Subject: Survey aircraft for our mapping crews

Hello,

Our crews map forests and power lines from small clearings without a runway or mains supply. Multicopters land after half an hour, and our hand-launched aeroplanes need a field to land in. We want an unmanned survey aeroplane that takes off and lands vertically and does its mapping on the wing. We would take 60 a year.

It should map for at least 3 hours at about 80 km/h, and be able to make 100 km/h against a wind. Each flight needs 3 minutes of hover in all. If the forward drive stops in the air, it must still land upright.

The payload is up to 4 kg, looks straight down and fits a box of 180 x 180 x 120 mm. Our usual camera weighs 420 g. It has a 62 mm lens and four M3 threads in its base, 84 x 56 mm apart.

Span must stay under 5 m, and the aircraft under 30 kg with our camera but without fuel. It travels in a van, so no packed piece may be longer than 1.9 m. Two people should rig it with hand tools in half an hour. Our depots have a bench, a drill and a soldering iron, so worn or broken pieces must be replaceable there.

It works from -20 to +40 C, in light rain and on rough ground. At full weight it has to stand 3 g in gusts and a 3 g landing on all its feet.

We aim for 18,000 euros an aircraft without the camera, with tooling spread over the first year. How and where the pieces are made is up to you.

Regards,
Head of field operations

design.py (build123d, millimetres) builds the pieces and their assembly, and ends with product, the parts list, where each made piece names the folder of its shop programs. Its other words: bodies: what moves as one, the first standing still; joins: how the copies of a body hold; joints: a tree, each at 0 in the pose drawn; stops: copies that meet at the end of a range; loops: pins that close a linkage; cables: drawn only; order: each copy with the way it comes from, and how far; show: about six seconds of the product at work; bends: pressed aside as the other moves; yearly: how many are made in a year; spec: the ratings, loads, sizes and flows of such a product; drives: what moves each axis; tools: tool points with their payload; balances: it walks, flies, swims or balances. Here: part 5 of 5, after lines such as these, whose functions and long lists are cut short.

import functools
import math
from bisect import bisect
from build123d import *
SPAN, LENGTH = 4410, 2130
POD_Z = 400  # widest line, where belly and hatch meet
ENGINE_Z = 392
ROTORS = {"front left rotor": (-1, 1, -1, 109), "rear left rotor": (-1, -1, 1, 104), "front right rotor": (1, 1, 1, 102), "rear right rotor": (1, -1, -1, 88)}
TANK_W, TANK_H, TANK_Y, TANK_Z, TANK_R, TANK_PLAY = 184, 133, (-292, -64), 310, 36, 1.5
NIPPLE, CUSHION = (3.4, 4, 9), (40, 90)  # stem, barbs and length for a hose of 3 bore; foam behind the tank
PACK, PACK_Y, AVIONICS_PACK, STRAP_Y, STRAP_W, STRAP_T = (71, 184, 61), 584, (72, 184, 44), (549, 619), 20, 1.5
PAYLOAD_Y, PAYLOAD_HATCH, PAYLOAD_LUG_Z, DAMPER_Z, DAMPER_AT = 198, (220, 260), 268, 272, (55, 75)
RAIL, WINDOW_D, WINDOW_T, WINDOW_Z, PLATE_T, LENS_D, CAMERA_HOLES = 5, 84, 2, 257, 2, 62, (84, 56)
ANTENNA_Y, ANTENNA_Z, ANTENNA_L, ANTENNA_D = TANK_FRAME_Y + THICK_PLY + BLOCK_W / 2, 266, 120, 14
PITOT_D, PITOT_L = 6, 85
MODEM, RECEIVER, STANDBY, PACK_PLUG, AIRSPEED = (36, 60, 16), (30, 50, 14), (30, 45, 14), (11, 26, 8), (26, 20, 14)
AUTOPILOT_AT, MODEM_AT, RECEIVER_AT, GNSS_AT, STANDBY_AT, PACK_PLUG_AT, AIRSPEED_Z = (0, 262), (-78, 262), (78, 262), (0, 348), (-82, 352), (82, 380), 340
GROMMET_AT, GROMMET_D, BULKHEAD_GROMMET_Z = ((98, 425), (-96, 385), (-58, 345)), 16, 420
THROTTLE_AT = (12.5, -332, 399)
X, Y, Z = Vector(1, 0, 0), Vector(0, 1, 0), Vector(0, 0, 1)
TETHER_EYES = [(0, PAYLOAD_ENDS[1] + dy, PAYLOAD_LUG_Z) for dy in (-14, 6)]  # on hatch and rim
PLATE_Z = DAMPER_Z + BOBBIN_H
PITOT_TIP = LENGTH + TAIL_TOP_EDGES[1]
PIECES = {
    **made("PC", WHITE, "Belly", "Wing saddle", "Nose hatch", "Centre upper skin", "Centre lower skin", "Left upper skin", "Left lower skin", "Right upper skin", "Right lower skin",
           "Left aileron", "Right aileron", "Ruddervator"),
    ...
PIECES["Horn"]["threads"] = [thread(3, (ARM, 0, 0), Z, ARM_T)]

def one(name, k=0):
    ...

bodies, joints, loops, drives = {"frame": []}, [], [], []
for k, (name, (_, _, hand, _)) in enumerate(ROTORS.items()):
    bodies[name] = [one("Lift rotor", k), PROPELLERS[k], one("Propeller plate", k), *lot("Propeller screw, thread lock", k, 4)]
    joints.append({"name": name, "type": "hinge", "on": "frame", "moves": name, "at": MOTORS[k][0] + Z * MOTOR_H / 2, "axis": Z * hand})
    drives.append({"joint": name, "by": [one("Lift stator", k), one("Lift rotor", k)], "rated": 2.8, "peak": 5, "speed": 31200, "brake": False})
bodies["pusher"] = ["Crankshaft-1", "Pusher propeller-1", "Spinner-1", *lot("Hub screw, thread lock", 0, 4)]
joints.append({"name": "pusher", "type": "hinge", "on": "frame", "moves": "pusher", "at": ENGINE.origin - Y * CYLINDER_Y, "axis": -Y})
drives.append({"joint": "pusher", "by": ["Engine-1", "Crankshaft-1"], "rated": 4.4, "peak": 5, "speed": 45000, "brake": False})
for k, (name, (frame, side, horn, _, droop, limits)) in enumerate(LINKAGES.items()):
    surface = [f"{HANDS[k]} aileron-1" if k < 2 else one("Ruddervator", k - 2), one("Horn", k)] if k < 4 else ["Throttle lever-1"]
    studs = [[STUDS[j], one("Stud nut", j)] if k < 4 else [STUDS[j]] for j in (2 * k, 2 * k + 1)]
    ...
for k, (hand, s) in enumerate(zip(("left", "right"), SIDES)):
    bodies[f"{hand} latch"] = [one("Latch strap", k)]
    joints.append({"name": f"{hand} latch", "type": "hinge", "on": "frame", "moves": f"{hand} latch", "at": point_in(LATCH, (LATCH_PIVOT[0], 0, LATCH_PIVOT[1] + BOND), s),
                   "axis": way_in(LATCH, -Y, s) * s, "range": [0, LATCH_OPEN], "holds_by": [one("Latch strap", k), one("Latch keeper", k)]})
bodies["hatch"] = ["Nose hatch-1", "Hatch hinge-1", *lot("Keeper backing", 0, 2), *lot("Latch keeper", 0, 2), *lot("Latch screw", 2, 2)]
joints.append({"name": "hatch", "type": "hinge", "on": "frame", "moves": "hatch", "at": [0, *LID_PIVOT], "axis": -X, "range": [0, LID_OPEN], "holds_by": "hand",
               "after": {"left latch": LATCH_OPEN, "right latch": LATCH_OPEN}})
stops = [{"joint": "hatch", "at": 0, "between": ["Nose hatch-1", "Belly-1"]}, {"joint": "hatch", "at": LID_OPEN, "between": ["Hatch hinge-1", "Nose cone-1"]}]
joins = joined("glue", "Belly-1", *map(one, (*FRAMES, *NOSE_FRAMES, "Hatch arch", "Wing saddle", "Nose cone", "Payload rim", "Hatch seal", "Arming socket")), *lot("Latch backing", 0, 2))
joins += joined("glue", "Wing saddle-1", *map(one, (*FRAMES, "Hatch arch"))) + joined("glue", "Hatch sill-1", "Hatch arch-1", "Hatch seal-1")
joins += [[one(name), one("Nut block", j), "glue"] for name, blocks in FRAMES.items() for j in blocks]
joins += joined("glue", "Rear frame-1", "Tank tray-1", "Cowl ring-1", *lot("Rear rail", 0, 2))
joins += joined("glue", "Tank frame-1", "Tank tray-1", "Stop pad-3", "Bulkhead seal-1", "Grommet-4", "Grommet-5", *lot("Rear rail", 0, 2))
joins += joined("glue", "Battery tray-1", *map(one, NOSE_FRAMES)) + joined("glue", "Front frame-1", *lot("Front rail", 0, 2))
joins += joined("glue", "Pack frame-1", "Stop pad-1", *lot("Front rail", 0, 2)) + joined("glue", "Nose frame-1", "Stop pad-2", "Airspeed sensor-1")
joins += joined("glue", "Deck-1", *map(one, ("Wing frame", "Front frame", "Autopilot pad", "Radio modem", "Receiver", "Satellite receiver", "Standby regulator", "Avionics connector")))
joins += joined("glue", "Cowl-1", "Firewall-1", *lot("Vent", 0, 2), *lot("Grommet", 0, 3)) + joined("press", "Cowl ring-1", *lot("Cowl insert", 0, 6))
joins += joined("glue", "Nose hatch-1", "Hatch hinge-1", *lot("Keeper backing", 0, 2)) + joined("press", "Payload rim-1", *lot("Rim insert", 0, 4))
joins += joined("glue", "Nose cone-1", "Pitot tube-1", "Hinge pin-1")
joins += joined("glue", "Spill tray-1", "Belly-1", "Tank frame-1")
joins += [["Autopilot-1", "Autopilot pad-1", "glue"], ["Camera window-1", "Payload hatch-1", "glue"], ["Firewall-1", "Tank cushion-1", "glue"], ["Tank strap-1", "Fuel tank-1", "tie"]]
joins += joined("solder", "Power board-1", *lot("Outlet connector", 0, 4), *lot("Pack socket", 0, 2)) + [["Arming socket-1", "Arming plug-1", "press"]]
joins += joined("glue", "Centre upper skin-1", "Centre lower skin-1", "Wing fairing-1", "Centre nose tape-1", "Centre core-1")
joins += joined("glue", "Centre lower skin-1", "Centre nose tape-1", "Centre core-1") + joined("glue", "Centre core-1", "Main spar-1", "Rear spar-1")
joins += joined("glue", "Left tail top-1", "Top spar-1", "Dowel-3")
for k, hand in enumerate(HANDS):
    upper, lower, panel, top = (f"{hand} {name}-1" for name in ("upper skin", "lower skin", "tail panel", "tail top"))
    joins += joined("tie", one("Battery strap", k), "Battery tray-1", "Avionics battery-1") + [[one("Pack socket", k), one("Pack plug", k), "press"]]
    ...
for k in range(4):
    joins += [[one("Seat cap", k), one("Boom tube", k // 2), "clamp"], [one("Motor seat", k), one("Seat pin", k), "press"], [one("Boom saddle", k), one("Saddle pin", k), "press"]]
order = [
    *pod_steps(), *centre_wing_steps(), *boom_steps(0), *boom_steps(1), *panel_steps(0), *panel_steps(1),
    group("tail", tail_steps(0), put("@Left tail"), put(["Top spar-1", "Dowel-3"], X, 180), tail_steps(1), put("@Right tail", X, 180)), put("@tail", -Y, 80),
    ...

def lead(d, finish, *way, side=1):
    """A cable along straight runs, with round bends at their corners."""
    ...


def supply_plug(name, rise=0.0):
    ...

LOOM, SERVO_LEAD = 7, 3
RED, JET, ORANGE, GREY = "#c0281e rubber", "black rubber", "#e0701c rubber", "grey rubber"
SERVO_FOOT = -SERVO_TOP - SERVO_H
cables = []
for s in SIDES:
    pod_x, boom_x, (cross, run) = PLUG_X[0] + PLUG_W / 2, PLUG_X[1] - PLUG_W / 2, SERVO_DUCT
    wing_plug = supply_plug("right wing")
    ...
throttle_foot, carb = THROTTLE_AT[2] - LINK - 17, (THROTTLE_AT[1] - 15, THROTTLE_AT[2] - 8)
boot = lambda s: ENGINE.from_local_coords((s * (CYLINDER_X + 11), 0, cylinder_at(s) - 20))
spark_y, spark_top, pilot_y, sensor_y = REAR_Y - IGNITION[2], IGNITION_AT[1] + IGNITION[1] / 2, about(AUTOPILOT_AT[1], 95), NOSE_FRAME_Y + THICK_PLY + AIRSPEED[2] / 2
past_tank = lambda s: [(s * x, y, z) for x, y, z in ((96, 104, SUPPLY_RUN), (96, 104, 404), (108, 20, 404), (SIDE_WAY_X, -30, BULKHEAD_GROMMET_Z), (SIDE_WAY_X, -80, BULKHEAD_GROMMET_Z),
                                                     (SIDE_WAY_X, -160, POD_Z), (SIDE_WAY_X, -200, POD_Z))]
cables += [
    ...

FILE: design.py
    lead(2.5, GREY, (-15, pilot_y[1], 464), (-20, 318, 464), (-48, 330, 464), (-48, 330, 435), (-84, 400, 390), (-78, 470, 376), (-PACK[0] - 5, 640, POD_Z - 25), (-PACK[0] - 5, sensor_y + 2, POD_Z - 25),
         (-50, sensor_y, AIRSPEED_Z), (-AIRSPEED[0] / 2, sensor_y, AIRSPEED_Z)),
    # not a wire but the pitot's two air hoses, as one
    lead(4, "clear", (0, sensor_y + AIRSPEED[2] / 2, AIRSPEED_Z), (0, 712, AIRSPEED_Z), (0, 730, POD_Z), (0, PITOT_TIP - PITOT_L, POD_Z)),
    lead(3, JET, (MODEM_AT[0], MODEM_AT[1] - MODEM[1] / 2, 462), (-99, 208, 462), (-99, 172, 462), (-99, 172, 432), (-99, 160, 405), (-112, 140, 400), (-112, 30, 380), (0, ANTENNA_Y + 8, 320),
         (0, ANTENNA_Y, ANTENNA_Z + 20)),
    lead(3, GREY, supply_plug("payload"), supply_plug("payload", 20), (-92, 156, 484), (-92, 156, 435), (-30, PAYLOAD_Y, 400), (-30, PAYLOAD_Y, PLATE_Z + PLATE_T + 48)),
    lead(SERVO_LEAD, ORANGE, supply_plug("throttle"), supply_plug("throttle", 25), *past_tank(-1), (-96, -285, 385), (-96, -324, 385), (-72, -334, throttle_foot),
         (THROTTLE_AT[0] + SERVO_FOOT, THROTTLE_AT[1], throttle_foot)),
    lead(SERVO_LEAD, RED, supply_plug("ignition"), supply_plug("ignition", 25), *past_tank(1), (98, -285, 425), (98, -328, 425), (88, -328, spark_top)),
    lead(5, JET, (86, spark_y, 388), (86, spark_y - 8, 388), boot(1) + Y * 10, boot(1)),
    lead(5, JET, (56, -328, spark_top), (56, -328, 446), (-103, -328, 446), (-103, -338, ENGINE_Z), boot(-1)),
    lead(2.5, GREY, (58, spark_y, ENGINE_Z), (58, -352, ENGINE_Z), (40, -372, ENGINE_Z), (25, -372, ENGINE_Z)),
    # not a wire but the fuel hose, 3 bore, wired on to both nipples and 20 clear of cylinder and silencer
    lead(5, "#e0c020 rubber", (GROMMET_AT[2][0], TANK_Y[0] - NIPPLE[2], GROMMET_AT[2][1]), (GROMMET_AT[2][0], -333, GROMMET_AT[2][1]), (GROMMET_AT[2][0], -333, carb[1]), (-38, *carb), (-9 - NIPPLE[2], *carb)),
    # not a wire but the payload hatch's tether, a cord with a snap hook
    lead(2, "black fabric", Vector(TETHER_EYES[0]) + X * 2, Vector(TETHER_EYES[0]) + X * 60, Vector(TETHER_EYES[1]) + (60, 0, 6), Vector(TETHER_EYES[1]) + X * 2)]


def flying(lift, push, **servos):
    return {**{name: lift for name in ROTORS}, "pusher": push, **{f"{name.replace('_', ' ')} servo": angle for name, angle in servos.items()}}


product = {
    "name": "VTOL fixed-wing survey drone",
    "yearly": 60,
    "balances": True,
    "pieces": PIECES,
    "bodies": bodies,
    "joins": joins,
    "joints": joints,
    "stops": stops,
    "bends": [[one("Latch strap", k), one("Latch keeper", k)] for k in (0, 1)],
    "loops": loops,
    "drives": drives,
    "tools": [{"on": "Payload plate-1", "at": [0, PAYLOAD_Y, PLATE_Z + PLATE_T], "payload_kg": 4}],
    "cables": cables,
    "order": order,
    "show": [{"move": flying(0, 0, left_aileron=28, right_aileron=-22, left_ruddervator=15, right_ruddervator=15), "seconds": 0.8},
             {"move": flying(1080, 360, left_aileron=0, right_aileron=0, left_ruddervator=-10, right_ruddervator=-10, throttle=-37), "seconds": 1.6, "steady": True},
             {"move": flying(2160, 1800, left_ruddervator=-32, right_ruddervator=-32, throttle=37), "seconds": 1.8, "steady": True},
             {"move": flying(2160, 3240, left_aileron=-22, right_aileron=28, left_ruddervator=10, right_ruddervator=-30, throttle=10), "seconds": 1.2, "steady": True},
             {"move": flying(2160, 3960, left_aileron=0, right_aileron=0, left_ruddervator=0, right_ruddervator=0, throttle=0), "seconds": 0.7, "steady": True}],
    "spec": {"size": [SPAN, None, None], "grams": 27000, "volts": 44.4, "celsius": [-20, 40], "use": "vehicle, outdoor", "ambient": 45},
}
